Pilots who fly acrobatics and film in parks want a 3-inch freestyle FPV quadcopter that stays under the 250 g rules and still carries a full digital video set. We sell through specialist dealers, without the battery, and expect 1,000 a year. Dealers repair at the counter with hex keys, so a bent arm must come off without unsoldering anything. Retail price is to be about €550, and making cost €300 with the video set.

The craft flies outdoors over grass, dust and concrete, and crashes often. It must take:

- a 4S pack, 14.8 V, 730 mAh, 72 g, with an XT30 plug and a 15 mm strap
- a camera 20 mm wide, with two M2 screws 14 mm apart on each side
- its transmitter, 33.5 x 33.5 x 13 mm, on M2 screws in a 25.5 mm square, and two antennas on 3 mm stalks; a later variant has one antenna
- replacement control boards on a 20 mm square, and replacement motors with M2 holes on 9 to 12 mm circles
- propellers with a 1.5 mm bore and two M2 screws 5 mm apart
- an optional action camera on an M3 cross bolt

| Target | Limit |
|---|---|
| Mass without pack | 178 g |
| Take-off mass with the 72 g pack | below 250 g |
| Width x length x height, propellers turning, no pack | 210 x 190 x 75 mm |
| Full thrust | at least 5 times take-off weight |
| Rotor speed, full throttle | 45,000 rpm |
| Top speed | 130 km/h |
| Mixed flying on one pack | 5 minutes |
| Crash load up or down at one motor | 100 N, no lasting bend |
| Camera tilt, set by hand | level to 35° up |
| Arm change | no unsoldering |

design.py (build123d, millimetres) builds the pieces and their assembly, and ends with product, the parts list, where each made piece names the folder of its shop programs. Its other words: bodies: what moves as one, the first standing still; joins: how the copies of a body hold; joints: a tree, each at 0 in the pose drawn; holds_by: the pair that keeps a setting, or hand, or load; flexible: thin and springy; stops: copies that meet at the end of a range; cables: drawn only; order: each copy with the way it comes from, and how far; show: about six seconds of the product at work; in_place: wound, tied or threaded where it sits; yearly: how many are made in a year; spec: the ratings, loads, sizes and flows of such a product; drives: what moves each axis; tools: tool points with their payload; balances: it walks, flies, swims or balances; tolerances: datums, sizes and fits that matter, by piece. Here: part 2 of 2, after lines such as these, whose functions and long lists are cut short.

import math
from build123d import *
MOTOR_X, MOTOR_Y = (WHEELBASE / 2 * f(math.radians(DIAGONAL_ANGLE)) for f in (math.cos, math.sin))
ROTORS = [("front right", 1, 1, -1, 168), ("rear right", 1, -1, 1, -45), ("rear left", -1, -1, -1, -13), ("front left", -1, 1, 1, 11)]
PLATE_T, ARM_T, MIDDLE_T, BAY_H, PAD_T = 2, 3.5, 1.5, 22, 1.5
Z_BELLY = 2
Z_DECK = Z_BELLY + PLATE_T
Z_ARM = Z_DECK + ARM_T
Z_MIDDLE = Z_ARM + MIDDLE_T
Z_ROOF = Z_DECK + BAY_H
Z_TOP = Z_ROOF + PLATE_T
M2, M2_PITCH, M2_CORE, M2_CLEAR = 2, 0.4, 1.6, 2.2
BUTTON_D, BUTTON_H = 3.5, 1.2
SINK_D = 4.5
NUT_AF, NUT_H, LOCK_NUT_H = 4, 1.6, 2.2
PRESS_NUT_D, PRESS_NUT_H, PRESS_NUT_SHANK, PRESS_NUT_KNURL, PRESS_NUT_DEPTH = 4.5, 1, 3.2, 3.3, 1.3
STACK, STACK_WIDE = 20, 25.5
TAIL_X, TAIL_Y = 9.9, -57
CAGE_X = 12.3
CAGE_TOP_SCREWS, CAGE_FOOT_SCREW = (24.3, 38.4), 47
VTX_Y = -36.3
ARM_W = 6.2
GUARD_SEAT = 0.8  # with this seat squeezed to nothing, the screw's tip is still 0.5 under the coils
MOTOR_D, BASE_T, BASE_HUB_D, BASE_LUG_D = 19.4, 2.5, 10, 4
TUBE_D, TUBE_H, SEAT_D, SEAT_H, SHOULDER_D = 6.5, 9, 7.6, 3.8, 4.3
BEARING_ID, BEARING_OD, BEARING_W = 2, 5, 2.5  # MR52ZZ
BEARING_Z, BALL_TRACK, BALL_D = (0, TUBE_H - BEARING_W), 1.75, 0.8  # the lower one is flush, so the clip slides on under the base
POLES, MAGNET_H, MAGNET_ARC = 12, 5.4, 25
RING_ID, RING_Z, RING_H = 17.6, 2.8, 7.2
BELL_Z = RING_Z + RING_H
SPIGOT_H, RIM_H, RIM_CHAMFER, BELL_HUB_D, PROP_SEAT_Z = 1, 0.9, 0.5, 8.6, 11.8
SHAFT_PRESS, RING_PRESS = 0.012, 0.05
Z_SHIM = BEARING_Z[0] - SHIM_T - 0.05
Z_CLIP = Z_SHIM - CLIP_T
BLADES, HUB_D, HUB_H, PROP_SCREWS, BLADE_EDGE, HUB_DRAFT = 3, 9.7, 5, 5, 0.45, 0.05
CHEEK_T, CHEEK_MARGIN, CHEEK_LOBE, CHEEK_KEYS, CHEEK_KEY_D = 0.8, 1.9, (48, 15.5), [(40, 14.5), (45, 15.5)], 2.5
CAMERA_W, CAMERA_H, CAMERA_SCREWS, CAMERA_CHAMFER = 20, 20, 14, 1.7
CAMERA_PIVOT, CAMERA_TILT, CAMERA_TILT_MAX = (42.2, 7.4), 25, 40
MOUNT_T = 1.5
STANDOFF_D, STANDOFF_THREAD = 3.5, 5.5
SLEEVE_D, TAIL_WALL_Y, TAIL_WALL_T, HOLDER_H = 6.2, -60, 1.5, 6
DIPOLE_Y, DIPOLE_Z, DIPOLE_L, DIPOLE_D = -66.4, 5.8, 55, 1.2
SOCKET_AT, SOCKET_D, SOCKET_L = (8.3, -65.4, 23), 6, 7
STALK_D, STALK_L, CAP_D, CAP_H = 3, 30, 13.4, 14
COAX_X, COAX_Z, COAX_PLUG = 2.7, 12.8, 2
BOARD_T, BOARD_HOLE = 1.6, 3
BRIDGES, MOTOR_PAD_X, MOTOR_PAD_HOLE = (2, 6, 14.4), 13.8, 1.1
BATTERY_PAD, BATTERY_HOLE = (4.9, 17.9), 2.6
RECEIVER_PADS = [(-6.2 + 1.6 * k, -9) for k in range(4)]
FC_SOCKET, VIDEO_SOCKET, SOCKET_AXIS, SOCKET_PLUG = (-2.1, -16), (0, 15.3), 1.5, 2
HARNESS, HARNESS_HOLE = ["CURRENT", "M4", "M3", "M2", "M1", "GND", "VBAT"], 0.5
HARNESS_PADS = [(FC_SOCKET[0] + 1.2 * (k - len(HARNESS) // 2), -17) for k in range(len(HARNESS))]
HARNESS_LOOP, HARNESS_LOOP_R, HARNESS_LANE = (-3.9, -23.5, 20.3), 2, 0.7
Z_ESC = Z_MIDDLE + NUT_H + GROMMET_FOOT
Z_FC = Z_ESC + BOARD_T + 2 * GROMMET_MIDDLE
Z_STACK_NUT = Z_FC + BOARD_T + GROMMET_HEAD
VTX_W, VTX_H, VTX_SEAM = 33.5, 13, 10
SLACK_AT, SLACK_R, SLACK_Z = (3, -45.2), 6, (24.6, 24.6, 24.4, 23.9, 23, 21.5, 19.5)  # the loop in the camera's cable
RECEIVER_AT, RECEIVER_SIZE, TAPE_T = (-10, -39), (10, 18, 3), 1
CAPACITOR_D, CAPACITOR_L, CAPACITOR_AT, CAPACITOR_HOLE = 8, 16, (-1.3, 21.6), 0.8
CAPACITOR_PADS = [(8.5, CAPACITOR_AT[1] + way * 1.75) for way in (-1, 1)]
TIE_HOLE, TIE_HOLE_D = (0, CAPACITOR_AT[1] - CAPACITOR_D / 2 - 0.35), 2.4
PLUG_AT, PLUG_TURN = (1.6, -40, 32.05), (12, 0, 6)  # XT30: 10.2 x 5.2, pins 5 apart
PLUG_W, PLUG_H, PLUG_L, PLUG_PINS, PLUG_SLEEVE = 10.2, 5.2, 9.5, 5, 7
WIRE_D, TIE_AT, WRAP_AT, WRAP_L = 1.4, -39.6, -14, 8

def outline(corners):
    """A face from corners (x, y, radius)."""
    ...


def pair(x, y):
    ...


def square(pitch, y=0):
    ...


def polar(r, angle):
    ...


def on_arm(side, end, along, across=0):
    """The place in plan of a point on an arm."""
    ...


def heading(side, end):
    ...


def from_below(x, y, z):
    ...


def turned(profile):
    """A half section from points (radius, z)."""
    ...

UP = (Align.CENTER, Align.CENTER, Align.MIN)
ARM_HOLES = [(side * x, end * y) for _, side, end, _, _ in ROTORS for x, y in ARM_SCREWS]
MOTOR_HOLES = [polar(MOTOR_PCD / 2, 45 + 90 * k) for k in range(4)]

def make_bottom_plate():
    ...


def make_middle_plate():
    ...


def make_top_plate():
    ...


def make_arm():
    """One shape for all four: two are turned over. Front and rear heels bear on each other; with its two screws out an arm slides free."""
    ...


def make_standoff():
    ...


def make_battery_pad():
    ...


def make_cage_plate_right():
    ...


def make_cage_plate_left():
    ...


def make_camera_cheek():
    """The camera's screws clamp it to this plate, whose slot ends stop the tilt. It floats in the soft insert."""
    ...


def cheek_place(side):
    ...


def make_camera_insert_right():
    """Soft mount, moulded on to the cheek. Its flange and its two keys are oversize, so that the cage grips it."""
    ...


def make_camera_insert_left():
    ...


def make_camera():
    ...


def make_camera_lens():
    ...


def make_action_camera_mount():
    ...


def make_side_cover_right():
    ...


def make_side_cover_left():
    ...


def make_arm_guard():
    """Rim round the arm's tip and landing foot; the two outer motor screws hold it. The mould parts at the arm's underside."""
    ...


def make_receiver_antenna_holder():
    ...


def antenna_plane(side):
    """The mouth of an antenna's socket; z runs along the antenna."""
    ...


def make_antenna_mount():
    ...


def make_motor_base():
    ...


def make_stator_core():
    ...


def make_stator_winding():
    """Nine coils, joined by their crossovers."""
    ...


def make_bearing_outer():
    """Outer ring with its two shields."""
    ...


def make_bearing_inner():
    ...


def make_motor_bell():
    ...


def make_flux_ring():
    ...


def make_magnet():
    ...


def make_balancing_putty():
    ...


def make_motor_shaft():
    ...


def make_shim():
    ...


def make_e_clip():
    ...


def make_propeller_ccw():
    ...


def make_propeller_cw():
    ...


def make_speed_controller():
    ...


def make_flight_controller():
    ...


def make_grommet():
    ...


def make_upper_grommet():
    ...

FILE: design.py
# Bought units

def make_video_transmitter():
    with BuildPart() as case:
        with BuildSketch():
            RectangleRounded(VTX_W, VTX_W, 3.5)
        extrude(amount=VTX_H)
        chamfer(case.edges().group_by(Axis.Z)[0] + case.edges().group_by(Axis.Z)[-1], 1.2)
        with Locations(*[(x, y, VTX_H) for x, y in square(STACK_WIDE)]):
            Hole(2, 1.2)
        with Locations(*[(x, y, VTX_H - 1.2) for x, y in square(STACK_WIDE)]):
            Cylinder(1.4, 0.8, align=UP)
        with Locations(*[Location((x, y, 0), (180, 0, 0)) for x, y in square(STACK_WIDE)]):
            Hole(M2 / 2, 3)
        # cooling fins along both sides; link button and light on the right, USB-C port on the left
        slots = [(1, -12.4 + 1.65 * k) for k in (0, 1, *range(6, 16))] + [(-1, -12.4 + 1.65 * k) for k in range(16)]
        with Locations(*[(side * VTX_W / 2, y, 7) for side, y in slots]):
            Box(3, 0.85, 4.6, mode=Mode.SUBTRACT)
        with Locations((VTX_W / 2, -7.8, 7.4)):
            Box(1.6, 3, 1.4, mode=Mode.SUBTRACT)
        with Locations(Location((VTX_W / 2, -4.3, 7.4), (0, 90, 0))):
            Hole(0.5, 0.8)
        with BuildSketch(Plane.YZ.offset(-VTX_W / 2)):
            with Locations((0, 2.9)):
                SlotOverall(8.4, 2.6)
        extrude(amount=3, mode=Mode.SUBTRACT)
        with Locations(*[Location((x, -VTX_W / 2, COAX_Z - Z_DECK), (90, 0, 0)) for x, _ in pair(COAX_X, 0)]):
            Hole(1, COAX_PLUG)  # the antennas' sockets
        # the lid's seam
        with BuildSketch(Plane.XY.offset(VTX_SEAM)):
            Rectangle(VTX_W + 1, VTX_W + 1)
            RectangleRounded(VTX_W - 0.5, VTX_W - 0.5, 3.25, mode=Mode.SUBTRACT)
        extrude(amount=0.25, mode=Mode.SUBTRACT)
    return case.part


def make_video_antenna():
    stalk, cap, top, seam = STALK_D / 2, CAP_D / 2, STALK_L + 2 + CAP_H, STALK_L + 5
    collar = [(stalk, STALK_L - 1), (2.1, STALK_L - 0.4), (2.1, STALK_L + 0.8), (2.8, STALK_L + 0.8), (2.8, STALK_L + 2)]
    with BuildPart() as antenna:
        revolve(turned([(0, -SOCKET_L), (stalk, -SOCKET_L), *collar, (cap - 1.8, STALK_L + 2), (cap, STALK_L + 4.5),
                        (cap, seam - 0.2), (cap - 0.2, seam), (cap, seam + 0.2), (cap, top - 0.6), (cap - 0.6, top), (0, top)]), Axis.Z)
        with Locations((0, 0, top - 10)):
            with PolarLocations(cap, 4, 45):
                Cylinder(0.7, 10, align=UP, mode=Mode.SUBTRACT)
    return antenna.part


def make_receiver_antenna():
    with BuildPart() as dipole:
        Cylinder(DIPOLE_D / 2, DIPOLE_L, rotation=(0, 90, 0))
        Cylinder(1.45, 2 * TAIL_X - 5, rotation=(0, 90, 0))
        Sphere(1.75)
        Cylinder(1.1, TAIL_WALL_Y + TAIL_WALL_T - DIPOLE_Y, rotation=(-90, 0, 0), align=UP)
    return dipole.part


def make_receiver():
    with BuildPart() as receiver:
        Box(*RECEIVER_SIZE, align=UP)
        fillet(receiver.edges().filter_by(Axis.Y), 1)
        # the antenna's plug and two chips, which stand out under the sleeving
        with BuildSketch(Plane.XY.offset(RECEIVER_SIZE[2])):
            with Locations((-2.4, -4.8)):
                Circle(1.2)
            with Locations((1.4, -3), (0, 3)):
                RectangleRounded(4, 4, 0.6)
        extrude(amount=0.4)
    return receiver.part


def make_receiver_tape():
    with BuildPart() as tape:
        Box(RECEIVER_SIZE[0] - 3, RECEIVER_SIZE[1] - 4, TAPE_T, align=UP)
    return tape.part


def make_capacitor():
    with BuildPart() as can:
        Cylinder(CAPACITOR_D / 2, CAPACITOR_L, rotation=(0, 90, 0))
        fillet(can.edges().filter_by(GeomType.CIRCLE), 0.6)
    return can.part


def make_capacitor_tie():
    """Round the can, up through the speed controller and over its front edge."""
    r, top = CAPACITOR_D / 2, CAPACITOR_D / 2 + BOARD_T
    loop = [(-r, -r, r - 0.01), (r, -r, r - 0.01), (r, top, 0), (-r, top, 0)]
    with BuildPart() as tie:
        with BuildSketch(Plane.YZ):
            add(outline(loop))
            offset(amount=0.7)
            add(outline(loop), mode=Mode.SUBTRACT)
        extrude(amount=0.9, both=True)
    return tie.part


def make_battery_plug():
    """XT30: plus is the pin on the square side, and minus the one on the rounded side. Plus lies on the right, as on the speed controller."""
    with BuildPart() as plug:
        shell = [(-PLUG_W / 2, -PLUG_H / 2, 1.8), (PLUG_W / 2, -PLUG_H / 2, 0.4), (PLUG_W / 2, PLUG_H / 2, 0.4), (-PLUG_W / 2, PLUG_H / 2, 1.8)]
        with BuildSketch(Plane.XZ) as mouth:
            add(outline(shell))
        extrude(amount=-PLUG_L)
        extrude(offset(mouth.sketch, -0.35, mode=Mode.PRIVATE), 6, dir=(0, 1, 0), mode=Mode.SUBTRACT)
        with Locations(*[Location((x, y, 0), (-90, 0, 0)) for x, y in pair(PLUG_PINS / 2, 1)]):
            Cylinder(1, 5, align=UP)
        with BuildSketch(Plane.XZ.offset(-PLUG_L)):
            RectangleRounded(PLUG_W - 1, PLUG_H - 0.8, 1.6)
        extrude(amount=-1.5)
        with Locations(*[Location((x, y, 0), (-90, 0, 0)) for x, y in pair(PLUG_PINS / 2, PLUG_L)]):
            Cylinder(1.9, PLUG_SLEEVE, align=UP)  # heat-shrink sleeves over the solder cups
    return plug.part


def arm_band(thick):
    """A band round an arm and the three wires on it."""
    half, wires = ARM_W / 2, Z_ARM + WIRE_D + 0.1
    inside = outline([(-half, Z_DECK, 0), (half, Z_DECK, 0), (half, wires, 1), (-half, wires, 1)])
    with BuildSketch(mode=Mode.PRIVATE) as band:
        add(inside)
        offset(amount=thick)
        add(inside, mode=Mode.SUBTRACT)
    return Plane.YZ * band.sketch


def make_cable_tie():
    band = arm_band(0.7)
    with BuildPart() as tie:
        with Locations((0, -ARM_W / 2 - 0.9, Z_DECK - 1.55)):
            Box(3.2, 3, 3)
        fillet(tie.edges(), 0.6)
        extrude(band, 0.9, both=True)
    return tie.part


def make_wire_wrap():
    band = arm_band(0.3)
    with BuildPart() as wrap:
        extrude(band, WRAP_L / 2, both=True)
    return wrap.part


# Fasteners

def socket(z, across, depth):
    with BuildSketch(Plane.XY.offset(z - depth), mode=Mode.PRIVATE) as hexagon:
        RegularPolygon(across / 2, 6, major_radius=False)
    return hexagon.sketch


def button_screw(length):
    key = socket(BUTTON_H, 1.3, 0.8)
    with BuildPart() as screw:
        with BuildSketch(Plane.XZ):
            with BuildLine():
                Polyline((0.9, BUTTON_H), (0, BUTTON_H), (0, -length), (M2 / 2 - 0.2, -length), (M2 / 2, 0.2 - length), (M2 / 2, 0), (BUTTON_D / 2, 0), (BUTTON_D / 2, 0.3))
                RadiusArc((0.9, BUTTON_H), (BUTTON_D / 2, 0.3), 1.6)
            make_face()
        revolve(axis=Axis.Z)
        extrude(key, 1, mode=Mode.SUBTRACT)
    return screw.part


def make_propeller_screw():
    key = socket(2, 1.5, 1.1)
    with BuildPart() as screw:
        revolve(turned([(0, -7), (M2 / 2, -7), (M2 / 2, 0), (1.9, 0), (1.9, 1.8), (1.7, 2), (0, 2)]), Axis.Z)
        extrude(key, 1.1, mode=Mode.SUBTRACT)
    return screw.part


def make_stack_screw():
    key = socket(0, 1.3, 0.8)
    with BuildPart() as screw:
        revolve(turned([(0, -22), (M2 / 2, -22), (M2 / 2, (M2 - SINK_D) / 2), (SINK_D / 2, 0), (0, 0)]), Axis.Z)
        extrude(key, 0.8, mode=Mode.SUBTRACT)
    return screw.part


def hexagon_nut(height):
    flats = socket(NUT_H, NUT_AF, NUT_H)
    with BuildPart() as nut:
        extrude(flats, NUT_H)
        Cylinder(1.9, height, align=UP)
        Hole(M2 / 2)
    return nut.part


def make_press_nut():
    with BuildPart() as nut:
        revolve(turned([(M2 / 2, -PRESS_NUT_DEPTH), (PRESS_NUT_SHANK / 2 - 0.1, -PRESS_NUT_DEPTH), (PRESS_NUT_KNURL / 2, 0.3 - PRESS_NUT_DEPTH),
                        (PRESS_NUT_KNURL / 2, 0), (PRESS_NUT_D / 2, 0), (PRESS_NUT_D / 2, PRESS_NUT_H), (M2 / 2, PRESS_NUT_H)]), Axis.Z)
    return nut.part


# Places

ARMS = [Location((side * MOTOR_X, end * MOTOR_Y, 0), (0, 0, heading(side, end))) for _, side, end, _, _ in ROTORS]
MOTORS = [arm * Pos(0, 0, Z_ARM) for arm in ARMS]
BELLS = [Location((side * MOTOR_X, end * MOTOR_Y, Z_ARM), (0, 0, angle)) for _, side, end, _, angle in ROTORS]
CAMERA = Location((0, *CAMERA_PIVOT), (CAMERA_TILT, 0, 0))
PLUG = Location(PLUG_AT, PLUG_TURN)

if __name__ == "__main__":
    arm, guard, standoff, press_nut, cheek = make_arm(), make_arm_guard(), make_standoff(), make_press_nut(), make_camera_cheek()
    lower_grommet, upper_grommet, putty = make_grommet(), make_upper_grommet(), make_balancing_putty()
    base, core, winding, outer, inner = make_motor_base(), make_stator_core(), make_stator_winding(), make_bearing_outer(), make_bearing_inner()
    bell, ring, magnet, shaft, shim, clip = make_motor_bell(), make_flux_ring(), make_magnet(), make_motor_shaft(), make_shim(), make_e_clip()
    ccw, cw, cap_screw, stack_screw = make_propeller_ccw(), make_propeller_cw(), make_propeller_screw(), make_stack_screw()
    screw = {length: button_screw(length) for length in (4, 6, 8)}
    nut, lock_nut, antenna, tie, wrap = hexagon_nut(NUT_H), hexagon_nut(LOCK_NUT_H), make_video_antenna(), make_cable_tie(), make_wire_wrap()
    hands = [hand for _, _, _, hand, _ in ROTORS]
    assembly = Compound(children=[
        Location((0, 0, Z_BELLY)) * make_bottom_plate(),  # Bottom plate-1
        Location((0, 0, Z_ARM)) * make_middle_plate(),  # Middle plate-1
        Location((0, 0, Z_ROOF)) * make_top_plate(),  # Top plate-1
        *[place * (Pos(0, 0, Z_DECK) if hand < 0 else from_below(0, 0, Z_ARM)) * arm for place, hand in zip(ARMS, hands)],  # Arm
        *[Location((x, y, Z_MIDDLE)) * press_nut for x, y in ARM_HOLES],  # Press nut
        *[from_below(x, y, Z_BELLY) * screw[8] for x, y in ARM_HOLES],  # Arm screw
        *[Location((x, y, Z_DECK)) * standoff for x, y in pair(TAIL_X, TAIL_Y)],  # Standoff
        *[from_below(x, y, Z_BELLY) * screw[6] for x, y in pair(TAIL_X, TAIL_Y)],  # Standoff screw
        *[Location((x, y, Z_TOP)) * screw[6] for x, y in pair(TAIL_X, TAIL_Y)],  # Top plate screw
        Location((0, 0, Z_TOP)) * make_battery_pad(),  # Battery pad-1
        *[place * base for place in MOTORS],  # Motor base
        *[place * core for place in MOTORS],  # Stator core
        *[place * winding for place in MOTORS],  # Stator winding
        *[place * Pos(0, 0, z) * outer for place in MOTORS for z in BEARING_Z],  # Bearing outer ring
        *[place * Pos(0, 0, z) * inner for place in BELLS for z in BEARING_Z],  # Bearing inner ring
        *[place * bell for place in BELLS],  # Motor bell
        *[place * ring for place in BELLS],  # Flux ring
        *[place * Rot(0, 0, 360 * k / POLES) * magnet for place in BELLS for k in range(POLES)],  # Magnet
        *[place * putty for place in BELLS],  # Balancing putty
        *[place * shaft for place in BELLS],  # Motor shaft
        *[place * Pos(0, 0, Z_SHIM) * shim for place in BELLS],  # Shim
        *[place * Pos(0, 0, Z_CLIP) * clip for place in BELLS],  # E-clip
        *[place * Pos(0, 0, PROP_SEAT_Z) * cw for place, hand in zip(BELLS, hands) if hand < 0],  # Propeller CW
        *[place * Pos(0, 0, PROP_SEAT_Z) * ccw for place, hand in zip(BELLS, hands) if hand > 0],  # Propeller CCW
        *[place * Pos(0, way * PROP_SCREWS / 2, PROP_SEAT_Z + HUB_H) * cap_screw for place in BELLS for way in (1, -1)],  # Propeller screw
        *[place * guard for place in ARMS],  # Arm guard
        *[place * from_below(x, y, -ARM_T) * screw[6] for place in MOTORS for x, y in MOTOR_HOLES if x < 0],  # Motor screw
        *[place * from_below(x, y, -ARM_T - GUARD_SEAT) * screw[6] for place in MOTORS for x, y in MOTOR_HOLES if x > 0],  # Guard screw
        *[place * Location((TIE_AT, 0, 0), (0, 0, 90 + 90 * hand)) * tie for place, hand in zip(ARMS, hands)],  # Cable tie
        *[place * Pos(WRAP_AT, 0, 0) * wrap for place in ARMS],  # Wire wrap
        *[from_below(x, y, Z_BELLY) * stack_screw for x, y in square(STACK)],  # Stack screw
        *[Location((x, y, Z_MIDDLE)) * nut for x, y in square(STACK)],  # Stack nut
        Location((0, 0, Z_ESC)) * make_speed_controller(),  # Speed controller-1
        Location((0, 0, Z_FC)) * make_flight_controller(),  # Flight controller-1
        *[Location((x, y, Z_ESC)) * lower_grommet for x, y in square(STACK)],  # Grommet
        *[Location((x, y, Z_FC)) * upper_grommet for x, y in square(STACK)],  # Upper grommet
        *[Location((x, y, Z_STACK_NUT)) * lock_nut for x, y in square(STACK)],  # Stack lock nut
        Location((*CAPACITOR_AT, Z_ESC - CAPACITOR_D / 2)) * make_capacitor(),  # Capacitor-1
        Location((TIE_HOLE[0], CAPACITOR_AT[1], Z_ESC - CAPACITOR_D / 2)) * make_capacitor_tie(),  # Capacitor tie-1
        PLUG * make_battery_plug(),  # Battery plug-1
        Location((0, VTX_Y, Z_DECK)) * make_video_transmitter(),  # Video transmitter-1
        *[from_below(x, y, Z_BELLY) * screw[4] for x, y in square(STACK_WIDE, VTX_Y)],  # Transmitter screw
        Location((*RECEIVER_AT, Z_DECK + VTX_H)) * make_receiver_tape(),  # Receiver tape-1
        Location((*RECEIVER_AT, Z_DECK + VTX_H + TAPE_T)) * make_receiver(),  # Receiver-1
        Location() * make_cage_plate_right(),  # Cage plate right-1
        Location() * make_cage_plate_left(),  # Cage plate left-1
        *[cheek_place(side) * cheek for side in (1, -1)],  # Camera cheek
        Location() * make_camera_insert_right(),  # Camera insert right-1
        Location() * make_camera_insert_left(),  # Camera insert left-1
        CAMERA * make_camera(),  # Camera-1
        CAMERA * make_camera_lens(),  # Camera lens-1
        *[CAMERA * Location((side * (CAMERA_W / 2 + CHEEK_T), 0, z), (0, side * 90, 0)) * screw[4] for side in (1, -1) for z in (0, CAMERA_SCREWS)],  # Camera screw
        *[from_below(x, y, Z_BELLY) * screw[4] for x, y in pair(CAGE_X, CAGE_FOOT_SCREW)],  # Cage screw
        Location() * make_action_camera_mount(),  # Action camera mount-1
        *[Location((x, y, Z_TOP + MOUNT_T)) * screw[8] for x, y in pair(CAGE_X, CAGE_TOP_SCREWS[0])],  # Mount rear screw
        *[Location((x, y, Z_TOP + MOUNT_T)) * screw[6] for x, y in pair(CAGE_X, CAGE_TOP_SCREWS[1])],  # Mount front screw
        Location() * make_side_cover_right(),  # Side cover right-1
        Location() * make_side_cover_left(),  # Side cover left-1
        Location() * make_receiver_antenna_holder(),  # Receiver antenna holder-1
        Location() * make_antenna_mount(),  # Antenna mount-1
        Location((0, DIPOLE_Y, DIPOLE_Z)) * make_receiver_antenna(),  # Receiver antenna-1
        *[antenna_plane(side).location * antenna for side in (1, -1)],  # Video antenna
    ])


def made(folder, material, finish):
    return {"folder": folder, "material": material, "finish": finish}


def thread(male, start, end):
    return {"male": male, "d": M2, "pitch": M2_PITCH, "from": list(start), "to": list(end)}


def button(length):
    return {"bought": f"button head socket screw M2 x {length}, with thread lock", "material": "stainless steel 304", "finish": "stainless steel",
            "threads": [thread(True, (0, 0, 0), (0, 0, -length))]}


def copies(piece, *numbers):
    return [f"{piece}-{n}" for n in numbers]


def each(piece, count, k=0):
    """The copies of a piece that motor k has, or with k = 0 the first so many."""
    return copies(piece, *range(k * count + 1, (k + 1) * count + 1))


def propeller(k):
    return f"Propeller {'CCW' if ROTORS[k][3] > 0 else 'CW'}-{k // 2 + 1}"


def rotor_copies(k):
    return [*copies("Motor bell", k + 1), *copies("Flux ring", k + 1), *each("Magnet", POLES, k), *copies("Balancing putty", k + 1),
            *copies("Motor shaft", k + 1), *copies("Shim", k + 1), *copies("E-clip", k + 1), *each("Bearing inner ring", 2, k), propeller(k), *each("Propeller screw", 2, k)]


def cable(d, finish, points, first="frame"):
    """A cable through points; the first may lie on another body."""
    points = [Vector(p) for p in points]
    ways = [((p - points[max(k - 1, 0)]).normalized() if k else Vector()) + ((points[k + 1] - p).normalized() if k + 1 < len(points) else Vector()) for k, p in enumerate(points)]
    return {"d": d, "finish": finish, "through": [["frame" if k else first, list(p), list(way.normalized())] for k, (p, way) in enumerate(zip(points, ways))]}


def at(place, *point):
    return (place * Pos(*point)).position


def motor_wire(side, end, k):
    across, lying = (k - 1) * (WIRE_D + 0.05), Z_ARM + WIRE_D / 2
    way = [(-5.7, 1, Z_ARM + BASE_T), (-6.6, 1, lying + 1), (-8.3, 1, lying + 0.25), (WRAP_AT + WRAP_L / 2, 1, lying), (WRAP_AT - 5, 1, lying),
           (TIE_AT + 2, 1, lying), (TIE_AT - 0.5, 1, lying + 0.05), (-46, 1.3, Z_MIDDLE + 2.1)]
    x, y = MOTOR_PAD_X, BRIDGES[k]
    inside = [[(16.2, 7.6, 10.6), (14.6, 4.2, 10.2), (x, y + 0.5, 11)], [(15.6, 9.2, 10.3), (x + 0.3, y + 0.8, 10.9)], [(16, 13.2, 10.4), (x + 0.6, y - 0.2, 10.9)]][k]
    return [(*on_arm(side, end, along, across * spread), z) for along, spread, z in way] + [(side * x, end * y, z) for x, y, z in [*inside, (x, y, Z_ESC)]]


def battery_lead(side):
    x, pad = side * 1.5, (side * BATTERY_PAD[0], BATTERY_PAD[1])
    return [at(PLUG, side * PLUG_PINS / 2, PLUG_L + PLUG_SLEEVE, 0), (x * 1.2 - 0.6, -12, 37.6), (x - 1.2, 4, 38.6), (x * 1.1 - 1.5, 15.5, 36),
            (x * 1.1 - 1.2, 21, 31.5), (x * 1.2 - 0.7, 22.9, 26), (x * 2.2, 21.2, 19.5), (*pad, Z_ESC + BOARD_T)]


def capacitor_lead(x, y):
    """In its sleeve, out of the can's end and up into the board."""
    end, z = CAPACITOR_AT[0] + CAPACITOR_L / 2, Z_ESC - CAPACITOR_D / 2
    r = x - end
    return [(end + r * math.sin(a), y, z + r - r * math.cos(a)) for a in (0, math.pi / 4, math.pi / 2)] + [(x, y, Z_ESC)]


def stack_wire(k):
    """Up from the speed controller, back over the transmitter and 1 mm clear of it, and round a slack loop into its plug."""
    (x, y), place, (loop_x, loop_y, loop_z) = HARNESS_PADS[k], k - len(HARNESS) // 2, HARNESS_LOOP
    pin, lane, back = FC_SOCKET[0] + place, loop_x + HARNESS_LANE * place, FC_SOCKET[1] - SOCKET_PLUG
    low, high, under, over = Z_ESC + BOARD_T, Z_FC + BOARD_T + SOCKET_AXIS, loop_z - HARNESS_LOOP_R, loop_z + HARNESS_LOOP_R
    # share of the way across to its lane, y, z
    rise = [(0, y, low), (0, y, low + 0.8), (0.15, y - 0.15, under - 2.1), (0.4, y - 0.9, under - 0.7), (0.7, y - 2.4, under - 0.05), (0.95, y - 4.4, under)]
    turn = [Vector(loop_y, loop_z) + Vector(polar(HARNESS_LOOP_R, 270 - 45 * n)) for n in range(5)]
    return [*[(x + share * (lane - x), along, z) for share, along, z in rise], *[(lane, p.X, p.Y) for p in turn],
            ((lane + pin) / 2, (loop_y + back) / 2, (over + high) / 2), (pin, back, high), (pin, FC_SOCKET[1] + 0.5, high)]


def video_wire(k):
    """Low under the battery strap, and down on the left of the USB socket's tab."""
    x, mouth, low, high = 2.5 - k, VIDEO_SOCKET[1], Z_FC + BOARD_T + SOCKET_AXIS, Z_ROOF - 0.7
    lane = -2.6 - 0.6 * k
    r = (high - low) / 2
    turn = [(x, mouth + SOCKET_PLUG + r * math.sin(a), low + r - r * math.cos(a)) for a in (math.pi * n / 4 for n in range(5))]
    return [(x, mouth - 0.5, low), *turn, (x, mouth - 2, high), (x - 0.3, 8, 23.8), (x - 0.8, 0, 23.3), (x - 1.6, -7.5, 23.8), (lane + 1.6, -13, high),
            (lane + 0.3, -19, high), (lane + 0.3, -24.5, 24.2), (lane + 0.5, -28, 21), (lane + 0.5, -29.5, Z_DECK + VTX_H)]


def receiver_wire(k):
    (x, y), to = RECEIVER_PADS[k], RECEIVER_AT[0] + 2 * k - 3
    front, z = RECEIVER_AT[1] + RECEIVER_SIZE[1] / 2, Z_DECK + VTX_H + TAPE_T + RECEIVER_SIZE[2] / 2
    return [(x, y + 0.4, Z_FC + BOARD_T), (x - 0.3, y - 2.4, 23.3), (x - 2.5, -17, 24.4), (-12.6 + 1.1 * k, -21, 23.8 + 0.35 * k),
            (-15.4 + 0.5 * k, -24.6, 21.4 + 0.8 * k), (to / 2 - 7.4, -27.6, z + 0.3 + 0.5 * k), (to, front, z)]


def camera_cable():
    """It lies loose on the stack, and a loop over the transmitter pays out as the camera is tilted down."""
    loop = [Vector(*SLACK_AT, z) + Vector(polar(SLACK_R, 180 + 45 * k)) for k, z in enumerate(SLACK_Z)]
    return [at(CAMERA, 5, -5.2, 14), (6.8, 24, 21), (6.8, 14, 23.2), (6, 3, 23.2), (4, -7, 23.4), (1.5, -14, 24.5), (-0.9, -22, 24.7), (-2.2, -34, 24.6),
            *loop, (-1.1, -41, Z_DECK + VTX_H)]


def antenna_cable(side):
    socket_at = antenna_plane(side).location
    return [at(socket_at, 0, 0, -SOCKET_L), at(socket_at, 0, 0, -SOCKET_L - 2.5), (side * (COAX_X + 0.3), TAIL_WALL_Y + 0.5, COAX_Z + 0.6),
            (side * COAX_X, TAIL_Y, COAX_Z), (side * COAX_X, VTX_Y - VTX_W / 2 + COAX_PLUG, COAX_Z)]


def dipole_cable():
    z = Z_DECK + VTX_H + TAPE_T + RECEIVER_SIZE[2] / 2
    return [(0, TAIL_WALL_Y + TAIL_WALL_T, DIPOLE_Z), (-0.9, -56.3, 7), (-3.2, -55.3, 10.2), (-5, -55.1, 15.5), (-6.3, -52.7, z - 0.4), (-7.5, RECEIVER_AT[1] - RECEIVER_SIZE[1] / 2, z)]


DOWN, ABOVE = [0, 0, -1], [0, 0, 1]


def put(names, way=ABOVE, travel=30):
    return {"put": names, "from": list(way), "travel": travel}


def bearing(k, high):
    return copies("Bearing outer ring", 2 * k + 1 + high) + copies("Bearing inner ring", 2 * k + 1 + high)


def motor_steps(k):
    """The shaft is pressed up into the bell as far as its collar, and the magnets go between the bell's teeth, north and south in turn.
    Then the rotor is spun on a balancing machine and puttied to grade G6.3, 0.008 g mm."""
    n = k + 1
    return [{"group": f"bell {n}", "steps": [{"put": copies("Motor bell", n)}, put(copies("Motor shaft", n), DOWN), put(copies("Flux ring", n), DOWN),
                                             put(each("Magnet", POLES, k), DOWN), {"put": copies("Balancing putty", n), "in_place": "poured"}]},
            {"group": f"motor {n}", "steps": [{"put": copies("Motor base", n)}, put(bearing(k, 0), DOWN), put(bearing(k, 1)),
                                              put(copies("Stator core", n) + copies("Stator winding", n)), put([f"@bell {n}"]),
                                              put(copies("Shim", n), DOWN), put(copies("E-clip", n), (*polar(-1, ROTORS[k][4]), 0), 12)]}]


def motor_joins(k):
    n = k + 1
    return [[f"Stator core-{n}", f"Motor base-{n}", "glue"], [f"Motor shaft-{n}", f"Motor bell-{n}", "press"], [f"Flux ring-{n}", f"Motor bell-{n}", "press"],
            [f"E-clip-{n}", f"Motor shaft-{n}", "snap"], *[[ring, f"Motor base-{n}", "press"] for ring in each("Bearing outer ring", 2, k)],
            *[[bonded, f"Flux ring-{n}", "glue"] for bonded in (*each("Magnet", POLES, k), f"Balancing putty-{n}")]]


def cover_step(side, name):
    return {"put": [name], "path": [[0, 0, 4.9], [side * 4.6, 0, 0], [0, 0, 35]]}


FRAME, DYED = "#45464b anodised aluminium", "#303136 plastic"
BLACK, RED, YELLOW, WHITE = "black rubber", "#c0281e rubber", "#e0b020 rubber", "white rubber"
CAMERA_UNIT = "digital FPV camera, 20 mm, 155 degree lens (DJI O4 Pro)"
STATOR, BEARING = "wound brushless stator 1505, 9 teeth, 4300 rpm/V", "ball bearing MR52ZZ 2 x 5 x 2.5"

product = {
    "name": "3-inch freestyle FPV quadcopter drone",
    "yearly": 1000,
    "pieces": {
        "Bottom plate": made("bottom_plate", "carbon fibre laminate", "black plastic"),
        "Middle plate": made("middle_plate", "aluminium 7075-T6", FRAME),
        "Top plate": made("top_plate", "carbon fibre laminate", "black plastic"),
        "Arm": made("arm", "aluminium 7075-T6", FRAME),
        "Standoff": {**made("standoff", "aluminium 7075-T6", "black anodised aluminium"),
                     "threads": [thread(False, (0, 0, 0), (0, 0, STANDOFF_THREAD)), thread(False, (0, 0, BAY_H), (0, 0, BAY_H - STANDOFF_THREAD))]},
        "Battery pad": made("battery_pad", "rubber EPDM", "black rubber"),
        "Cage plate right": made("cage_plate_right", "aluminium 7075-T6", "aluminium"),
        "Cage plate left": made("cage_plate_left", "aluminium 7075-T6", "aluminium"),
        "Camera cheek": made("camera_cheek", "aluminium 6061-T6", "black anodised aluminium"),
        "Camera insert right": made("camera_insert_right", "silicone", "black rubber"),
        "Camera insert left": made("camera_insert_left", "silicone", "black rubber"),
        "Action camera mount": made("action_camera_mount", "PA12", DYED),
        "Side cover right": made("side_cover_right", "PA12", DYED),
        "Side cover left": made("side_cover_left", "PA12", DYED),
        "Arm guard": made("arm_guard", "TPU", DYED),
        "Receiver antenna holder": made("receiver_antenna_holder", "PA12", DYED),
        "Antenna mount": made("antenna_mount", "PA12", DYED),
        "Motor base": made("motor_base", "aluminium 7075-T6", "black anodised aluminium"),
        "Motor bell": made("motor_bell", "aluminium 7075-T6", "black anodised aluminium"),
        "Flux ring": made("flux_ring", "free-cutting steel 11SMnPb30", "#25272b paint"),
        "Motor shaft": made("motor_shaft", "stainless steel 420", "stainless steel"),
        "Propeller CW": made("propeller_cw", "PA6", "#30353f plastic"),
        "Propeller CCW": made("propeller_ccw", "PA6", "#30353f plastic"),
        "Speed controller": made("speed_controller", "FR4", "black plastic"),
        "Flight controller": made("flight_controller", "FR4", "black plastic"),
        "Stator core": {"bought": STATOR, "material": "electrical steel M270-35A", "finish": "#3c4a44 paint", "grams": 2.7},
        "Stator winding": {"bought": STATOR, "material": "copper", "finish": "copper", "grams": 2.1},
        "Bearing outer ring": {"bought": BEARING, "material": "bearing steel 100Cr6", "finish": "steel", "grams": 0.14},
        "Bearing inner ring": {"bought": BEARING, "material": "bearing steel 100Cr6", "finish": "steel", "grams": 0.05},
        "Magnet": {"bought": "arc magnet N52H for 120 C, 5.4 x 3.6 x 1.1, in sets of six north-in and six south-in", "material": "neodymium", "finish": "nickel", "grams": 0.16},
        "Balancing putty": {"bought": "two-part epoxy balancing putty", "material": "resin", "finish": "#3a6ea8 plastic", "grams": 0.03},
        "Shim": {"bought": "shim washer 2 x 2.9 x 0.2", "material": "brass C260", "finish": "brass"},
        "E-clip": {"bought": "DIN6799 1.5"},
        "Propeller screw": {"bought": "T-mount propeller cap screw M2 x 7, with nylon locking patch", "material": "stainless steel 304", "finish": "stainless steel",
                            "threads": [thread(True, (0, 0, 0), (0, 0, -7))]},
        "Stack screw": {"bought": "ISO10642 M2x22"},
        "Stack nut": {"bought": "ISO4032 M2"},
        "Stack lock nut": {"bought": "ISO10511 M2"},
        "Press nut": {"bought": "knurled press nut M2", "material": "stainless steel 303", "finish": "steel", "threads": [thread(False, (0, 0, PRESS_NUT_H), (0, 0, -PRESS_NUT_DEPTH))]},
        "Arm screw": button(8), "Mount rear screw": button(8),
        "Standoff screw": button(6), "Top plate screw": button(6), "Motor screw": button(6), "Guard screw": button(6), "Mount front screw": button(6),
        "Transmitter screw": button(4), "Camera screw": {**button(4), "finish": "blackened steel"}, "Cage screw": button(4),
        "Grommet": {"bought": "silicone damping grommet M2 for a 3 mm hole, tall", "material": "silicone", "finish": "#3a78c2 rubber"},
        "Upper grommet": {"bought": "silicone damping grommet M2 for a 3 mm hole, short", "material": "silicone", "finish": "#3a78c2 rubber"},
        "Cable tie": {"bought": "cable tie 1.8 x 60", "material": "PA6", "finish": "black plastic", "flexible": True},
        "Capacitor tie": {"bought": "cable tie 1.8 x 60", "material": "PA6", "finish": "black plastic", "flexible": True},
        "Wire wrap": {"bought": "acetate cloth tape 8 mm", "material": "fabric", "finish": "#2a2a2d plastic"},
        "Capacitor": {"bought": "low-ESR electrolytic capacitor 330 uF 35 V, 8 x 16, with sleeved leads", "material": "aluminium 1050-H14", "finish": "black plastic", "grams": 1.4},
        "Battery plug": {"bought": "XT30 plug, 30 A", "material": "PA6", "finish": "#2c2d31 plastic", "grams": 1.5},

        "Camera": {"bought": CAMERA_UNIT, "material": "aluminium 6061-T6", "finish": "#2f3035 paint", "grams": 15.5,
                   "threads": [thread(False, (side * CAMERA_W / 2, 0, z), (side * (CAMERA_W / 2 - 3.8), 0, z)) for side in (1, -1) for z in (0, CAMERA_SCREWS)]},
        "Camera lens": {"bought": CAMERA_UNIT, "material": "glass", "finish": "#0b1420 plastic", "grams": 0.9},
        "Video transmitter": {"bought": "digital video transmitter 5.8 GHz, 7.4 to 26.4 V, 10 W (DJI O4 Air Unit Pro)", "material": "aluminium 6061-T6",
                              "finish": "#34373d paint", "grams": 15.6, "threads": [thread(False, (x, y, 0), (x, y, 3)) for x, y in square(STACK_WIDE)]},
        "Video antenna": {"bought": "5.8 GHz antenna on a coaxial stalk", "material": "ABS", "finish": "#2c2d31 plastic", "grams": 2.1},
        "Receiver": {"bought": "ELRS 2.4 GHz nano receiver in clear sleeving, 5 V 0.1 A", "material": "FR4", "finish": "#b9b4c6 plastic", "grams": 0.8},
        "Receiver tape": {"bought": "double-sided foam tape 1 mm", "material": "foam", "finish": "black rubber"},
        "Receiver antenna": {"bought": "2.4 GHz T dipole antenna", "material": "PVC", "finish": "black plastic", "grams": 0.7},
    },
    # The shaft is 0.004 to 0.012 tight, which holds 150 N and keeps the hub under yield; the bearing seats are N7, with the shoulder between them
    "tolerances": {"Motor base": {"features": [{"at": [0, 0, z + BEARING_W / 2], "size": "JS7"} for z in BEARING_Z]},
                   "Motor bell": {"features": [{"at": [0, 0, BELL_Z], "d": BEARING_ID, "size": "H5"},
                                               {"at": [(RING_ID + RING_PRESS) / 2, 0, BELL_Z - SPIGOT_H / 2], "size": "h6"}]},
                   "Flux ring": {"features": [{"at": [0, 0, BELL_Z - SPIGOT_H / 2], "size": "H6"}]},
                   "Motor shaft": {"features": [{"at": [(BEARING_ID + SHAFT_PRESS) / 2, 0, BELL_Z], "size": "h5"}]}},
    "bodies": {"frame": ["Bottom plate-1"], "camera": ["Camera-1", "Camera lens-1", *each("Camera screw", 4)],
               **{f"{rotor[0]} rotor": rotor_copies(k) for k, rotor in enumerate(ROTORS)}},
    "joins": [*[join for k in range(4) for join in motor_joins(k)],
              *[[nut, "Middle plate-1", "press"] for nut in each("Press nut", 8)],
              *[[f"Cable tie-{n}", f"Arm-{n}", "tie"] for n in range(1, 5)], *[[f"Wire wrap-{n}", f"Arm-{n}", "glue"] for n in range(1, 5)],
              ["Capacitor tie-1", "Capacitor-1", "tie"], ["Capacitor tie-1", "Speed controller-1", "tie"], ["Battery pad-1", "Top plate-1", "glue"],
              ["Camera insert right-1", "Camera cheek-1", "overmould"], ["Camera insert left-1", "Camera cheek-2", "overmould"],
              *[[fitting, standoff, "press"] for fitting in ("Receiver antenna holder-1", "Antenna mount-1") for standoff in each("Standoff", 2)],
              ["Camera lens-1", "Camera-1", "glue"],  # the lens comes fitted in the bought camera
              ["Receiver tape-1", "Video transmitter-1", "glue"], ["Receiver-1", "Receiver tape-1", "glue"],
              ["Receiver antenna-1", "Receiver antenna holder-1", "snap"], *[[antenna, "Antenna mount-1", "press"] for antenna in each("Video antenna", 2)]],
    "joints": [*[{"name": name, "type": "hinge", "on": "frame", "moves": f"{name} rotor", "at": [side * MOTOR_X, end * MOTOR_Y, Z_ARM + TUBE_H / 2], "axis": ABOVE}
                 for name, side, end, _, _ in ROTORS],
               {"name": "camera tilt", "type": "hinge", "on": "frame", "moves": "camera", "at": [0, *CAMERA_PIVOT], "axis": [1, 0, 0],
                "range": [-CAMERA_TILT, CAMERA_TILT_MAX - CAMERA_TILT], "holds_by": ["Camera screw-2", "Camera cheek-1"]}],
    "stops": [{"joint": "camera tilt", "at": end, "between": ["Camera screw-2", "Camera cheek-1"]} for end in (-CAMERA_TILT, CAMERA_TILT_MAX - CAMERA_TILT)],
    # Direct drive, 2.2 mN m/A; full throttle is 40,000 to 45,000 rpm and some 400 gf a rotor
    "drives": [{"joint": rotor[0], "by": [f"Stator core-{k + 1}", f"Flux ring-{k + 1}"], "rated": 0.027, "peak": 0.037, "speed": 45000 * 6} for k, rotor in enumerate(ROTORS)],
    "tools": [{"on": "Battery pad-1", "at": [0, 0, Z_TOP + PAD_T], "payload_kg": 0.072}],  # the pack
    "balances": True,
    "order": [
        *[step for k in range(4) for step in motor_steps(k)],
        {"group": "middle plate", "steps": [{"put": ["Middle plate-1"]}, put(each("Press nut", 8))]},
        # On the bench the speed controller gets its capacitor, its battery lead and the harness
        {"group": "speed controller", "steps": [{"put": ["Speed controller-1"]}, put(each("Grommet", 4)), put(["Capacitor-1"], DOWN),
                                                {"put": ["Capacitor tie-1"], "in_place": "tied"}]},
        {"group": "flight controller", "steps": [{"put": ["Flight controller-1"]}, put(each("Upper grommet", 4), DOWN)]},
        {"group": "right cheek", "steps": [{"put": ["Camera cheek-1"]}, put(["Camera insert right-1"], (1, 0, 0))]},
        {"group": "left cheek", "steps": [{"put": ["Camera cheek-2"]}, put(["Camera insert left-1"], (-1, 0, 0))]},
        {"group": "cage", "steps": [{"put": ["Camera-1", "Camera lens-1"]}, put(["@right cheek"], (1, 0, 0)), put(each("Camera screw", 2), (1, 0, 0)),
                                    put(["@left cheek"], (-1, 0, 0)), put(each("Camera screw", 2, 1), (-1, 0, 0)),
                                    put(["Cage plate right-1"], (1, 0, 0)), put(["Cage plate left-1"], (-1, 0, 0))]},
        {"put": ["Bottom plate-1"]}, *[put([arm]) for arm in each("Arm", 4)], put(["@middle plate"]), put(each("Arm screw", 8), DOWN),
        put(each("Stack screw", 4), DOWN), put(each("Stack nut", 4)), put(each("Standoff", 2)), put(each("Standoff screw", 2), DOWN),
        *[put([f"@motor {n}"]) for n in range(1, 5)], put(each("Motor screw", 8), DOWN),
        put(each("Arm guard", 4), DOWN), put(each("Guard screw", 8), DOWN),
        put(["@speed controller"]),  # the motor wires are then pushed up through its edge holes and soldered from above
        {"put": each("Cable tie", 4), "in_place": "tied"}, {"put": each("Wire wrap", 4), "in_place": "wound"},
        put(["Video transmitter-1"]), put(each("Transmitter screw", 4), DOWN), put(["Receiver tape-1"]), put(["Receiver-1"]),
        put(["@flight controller"]), put(each("Stack lock nut", 4)),
        put(["@cage"], travel=40), put(each("Cage screw", 2), DOWN),
        put(["Receiver antenna holder-1"]), put(["Receiver antenna-1"], (0, -1, 0)), put(["Antenna mount-1"]),
        *[put([f"Video antenna-{k + 1}"], antenna_plane(side).z_dir) for k, side in enumerate((1, -1))],
        cover_step(1, "Side cover right-1"), cover_step(-1, "Side cover left-1"),
        put(["Top plate-1"], travel=45), put(each("Top plate screw", 2)), put(["Action camera mount-1"]),
        put(each("Mount rear screw", 2) + each("Mount front screw", 2)), put(["Battery pad-1"]),
        put(["Battery plug-1"]),  # it is on its leads when the speed controller goes in, and is passed up through the top plate
        put([propeller(k) for k in range(4)]), put(each("Propeller screw", 8)),
    ],
    "show": [{"move": {"camera tilt": -CAMERA_TILT}, "seconds": 0.8}, {"move": {"camera tilt": CAMERA_TILT_MAX - CAMERA_TILT}, "seconds": 1},
             {"move": {"camera tilt": 0, **{name: hand * 360 for name, _, _, hand, _ in ROTORS}}, "seconds": 1.4},
             {"move": {name: hand * 3240 for name, _, _, hand, _ in ROTORS}, "seconds": 3, "steady": True}],
    "spec": {"grams": 178, "volts": 14.8, "use": "outdoor", "rpm": 45000},
    # Rails: pack, 4S lithium polymer by the XT30 plug and two 16 AWG leads, 14.8 V (17.4 V full), to the speed controller's pads:
    #   the flight controller reads the shunt, and takes the throttle back above 69 A and when the root mean square of 10 s passes 30 A.
    #   Speed controller 12 V, 0.03 A, from its L78L12: the four gate drivers, whose 20 V gates so never see the pack's surges.
    #   Speed controller 3.3 V, 0.05 A, from its AP2204: four STM32G071 and the current amplifier.
    #   Flight controller, pack voltage by the seven-way harness, 1 A: TPS54202 5 V 1 A, through a diode 4.5 V 0.4 A, AP2112 3.3 V 0.25 A.
    # Motors: each has a DRV8300 and six 60 A MOSFETs on the speed controller and three 22 AWG wires, 12 A at rated torque, 17 A at full throttle;
    #   back-EMF gives the rotor's angle, the bridge brakes. Commands (DShot) and the measured current run in the seven-way harness.
    # Gyro and accelerometer: on the flight controller, SPI. Receiver: 4.5 V 0.1 A and UART 2, four wires; its dipole on a coaxial cable.
    # Video transmitter: pack voltage 0.7 A and UART 1, four wires; it feeds the camera by a coaxial bundle and each antenna by a coaxial cable.
    # Stop: the pilot's disarm switch, or loss of the radio link, turns all bridges off; the XT30 plug isolates. There is no brake, fan or stop button.
    # Protection: no fuse, as on all such craft; a surge diode at the inlet keeps the pack's rail under the MOSFETs' 30 V.
    "cables": [
        *[cable(WIRE_D, BLACK, motor_wire(side, end, k)) for _, side, end, _, _ in ROTORS for k in range(3)],
        *[cable(2.8, BLACK, battery_lead(side)) for side in (1, -1)],
        *[cable(0.6, BLACK, capacitor_lead(*pad)) for pad in CAPACITOR_PADS],
        *[cable(0.6, colour, stack_wire(k)) for k, colour in enumerate((YELLOW, WHITE, WHITE, WHITE, WHITE, BLACK, RED))],
        *[cable(0.55, colour, video_wire(k)) for k, colour in enumerate((RED, BLACK, WHITE, "grey rubber"))],
        *[cable(0.6, colour, receiver_wire(k)) for k, colour in enumerate((BLACK, RED, YELLOW, WHITE))],
        cable(1.6, BLACK, camera_cable(), "camera"), *[cable(1.1, BLACK, antenna_cable(side)) for side in (1, -1)], cable(0.8, BLACK, dipole_cable()),
    ],
}
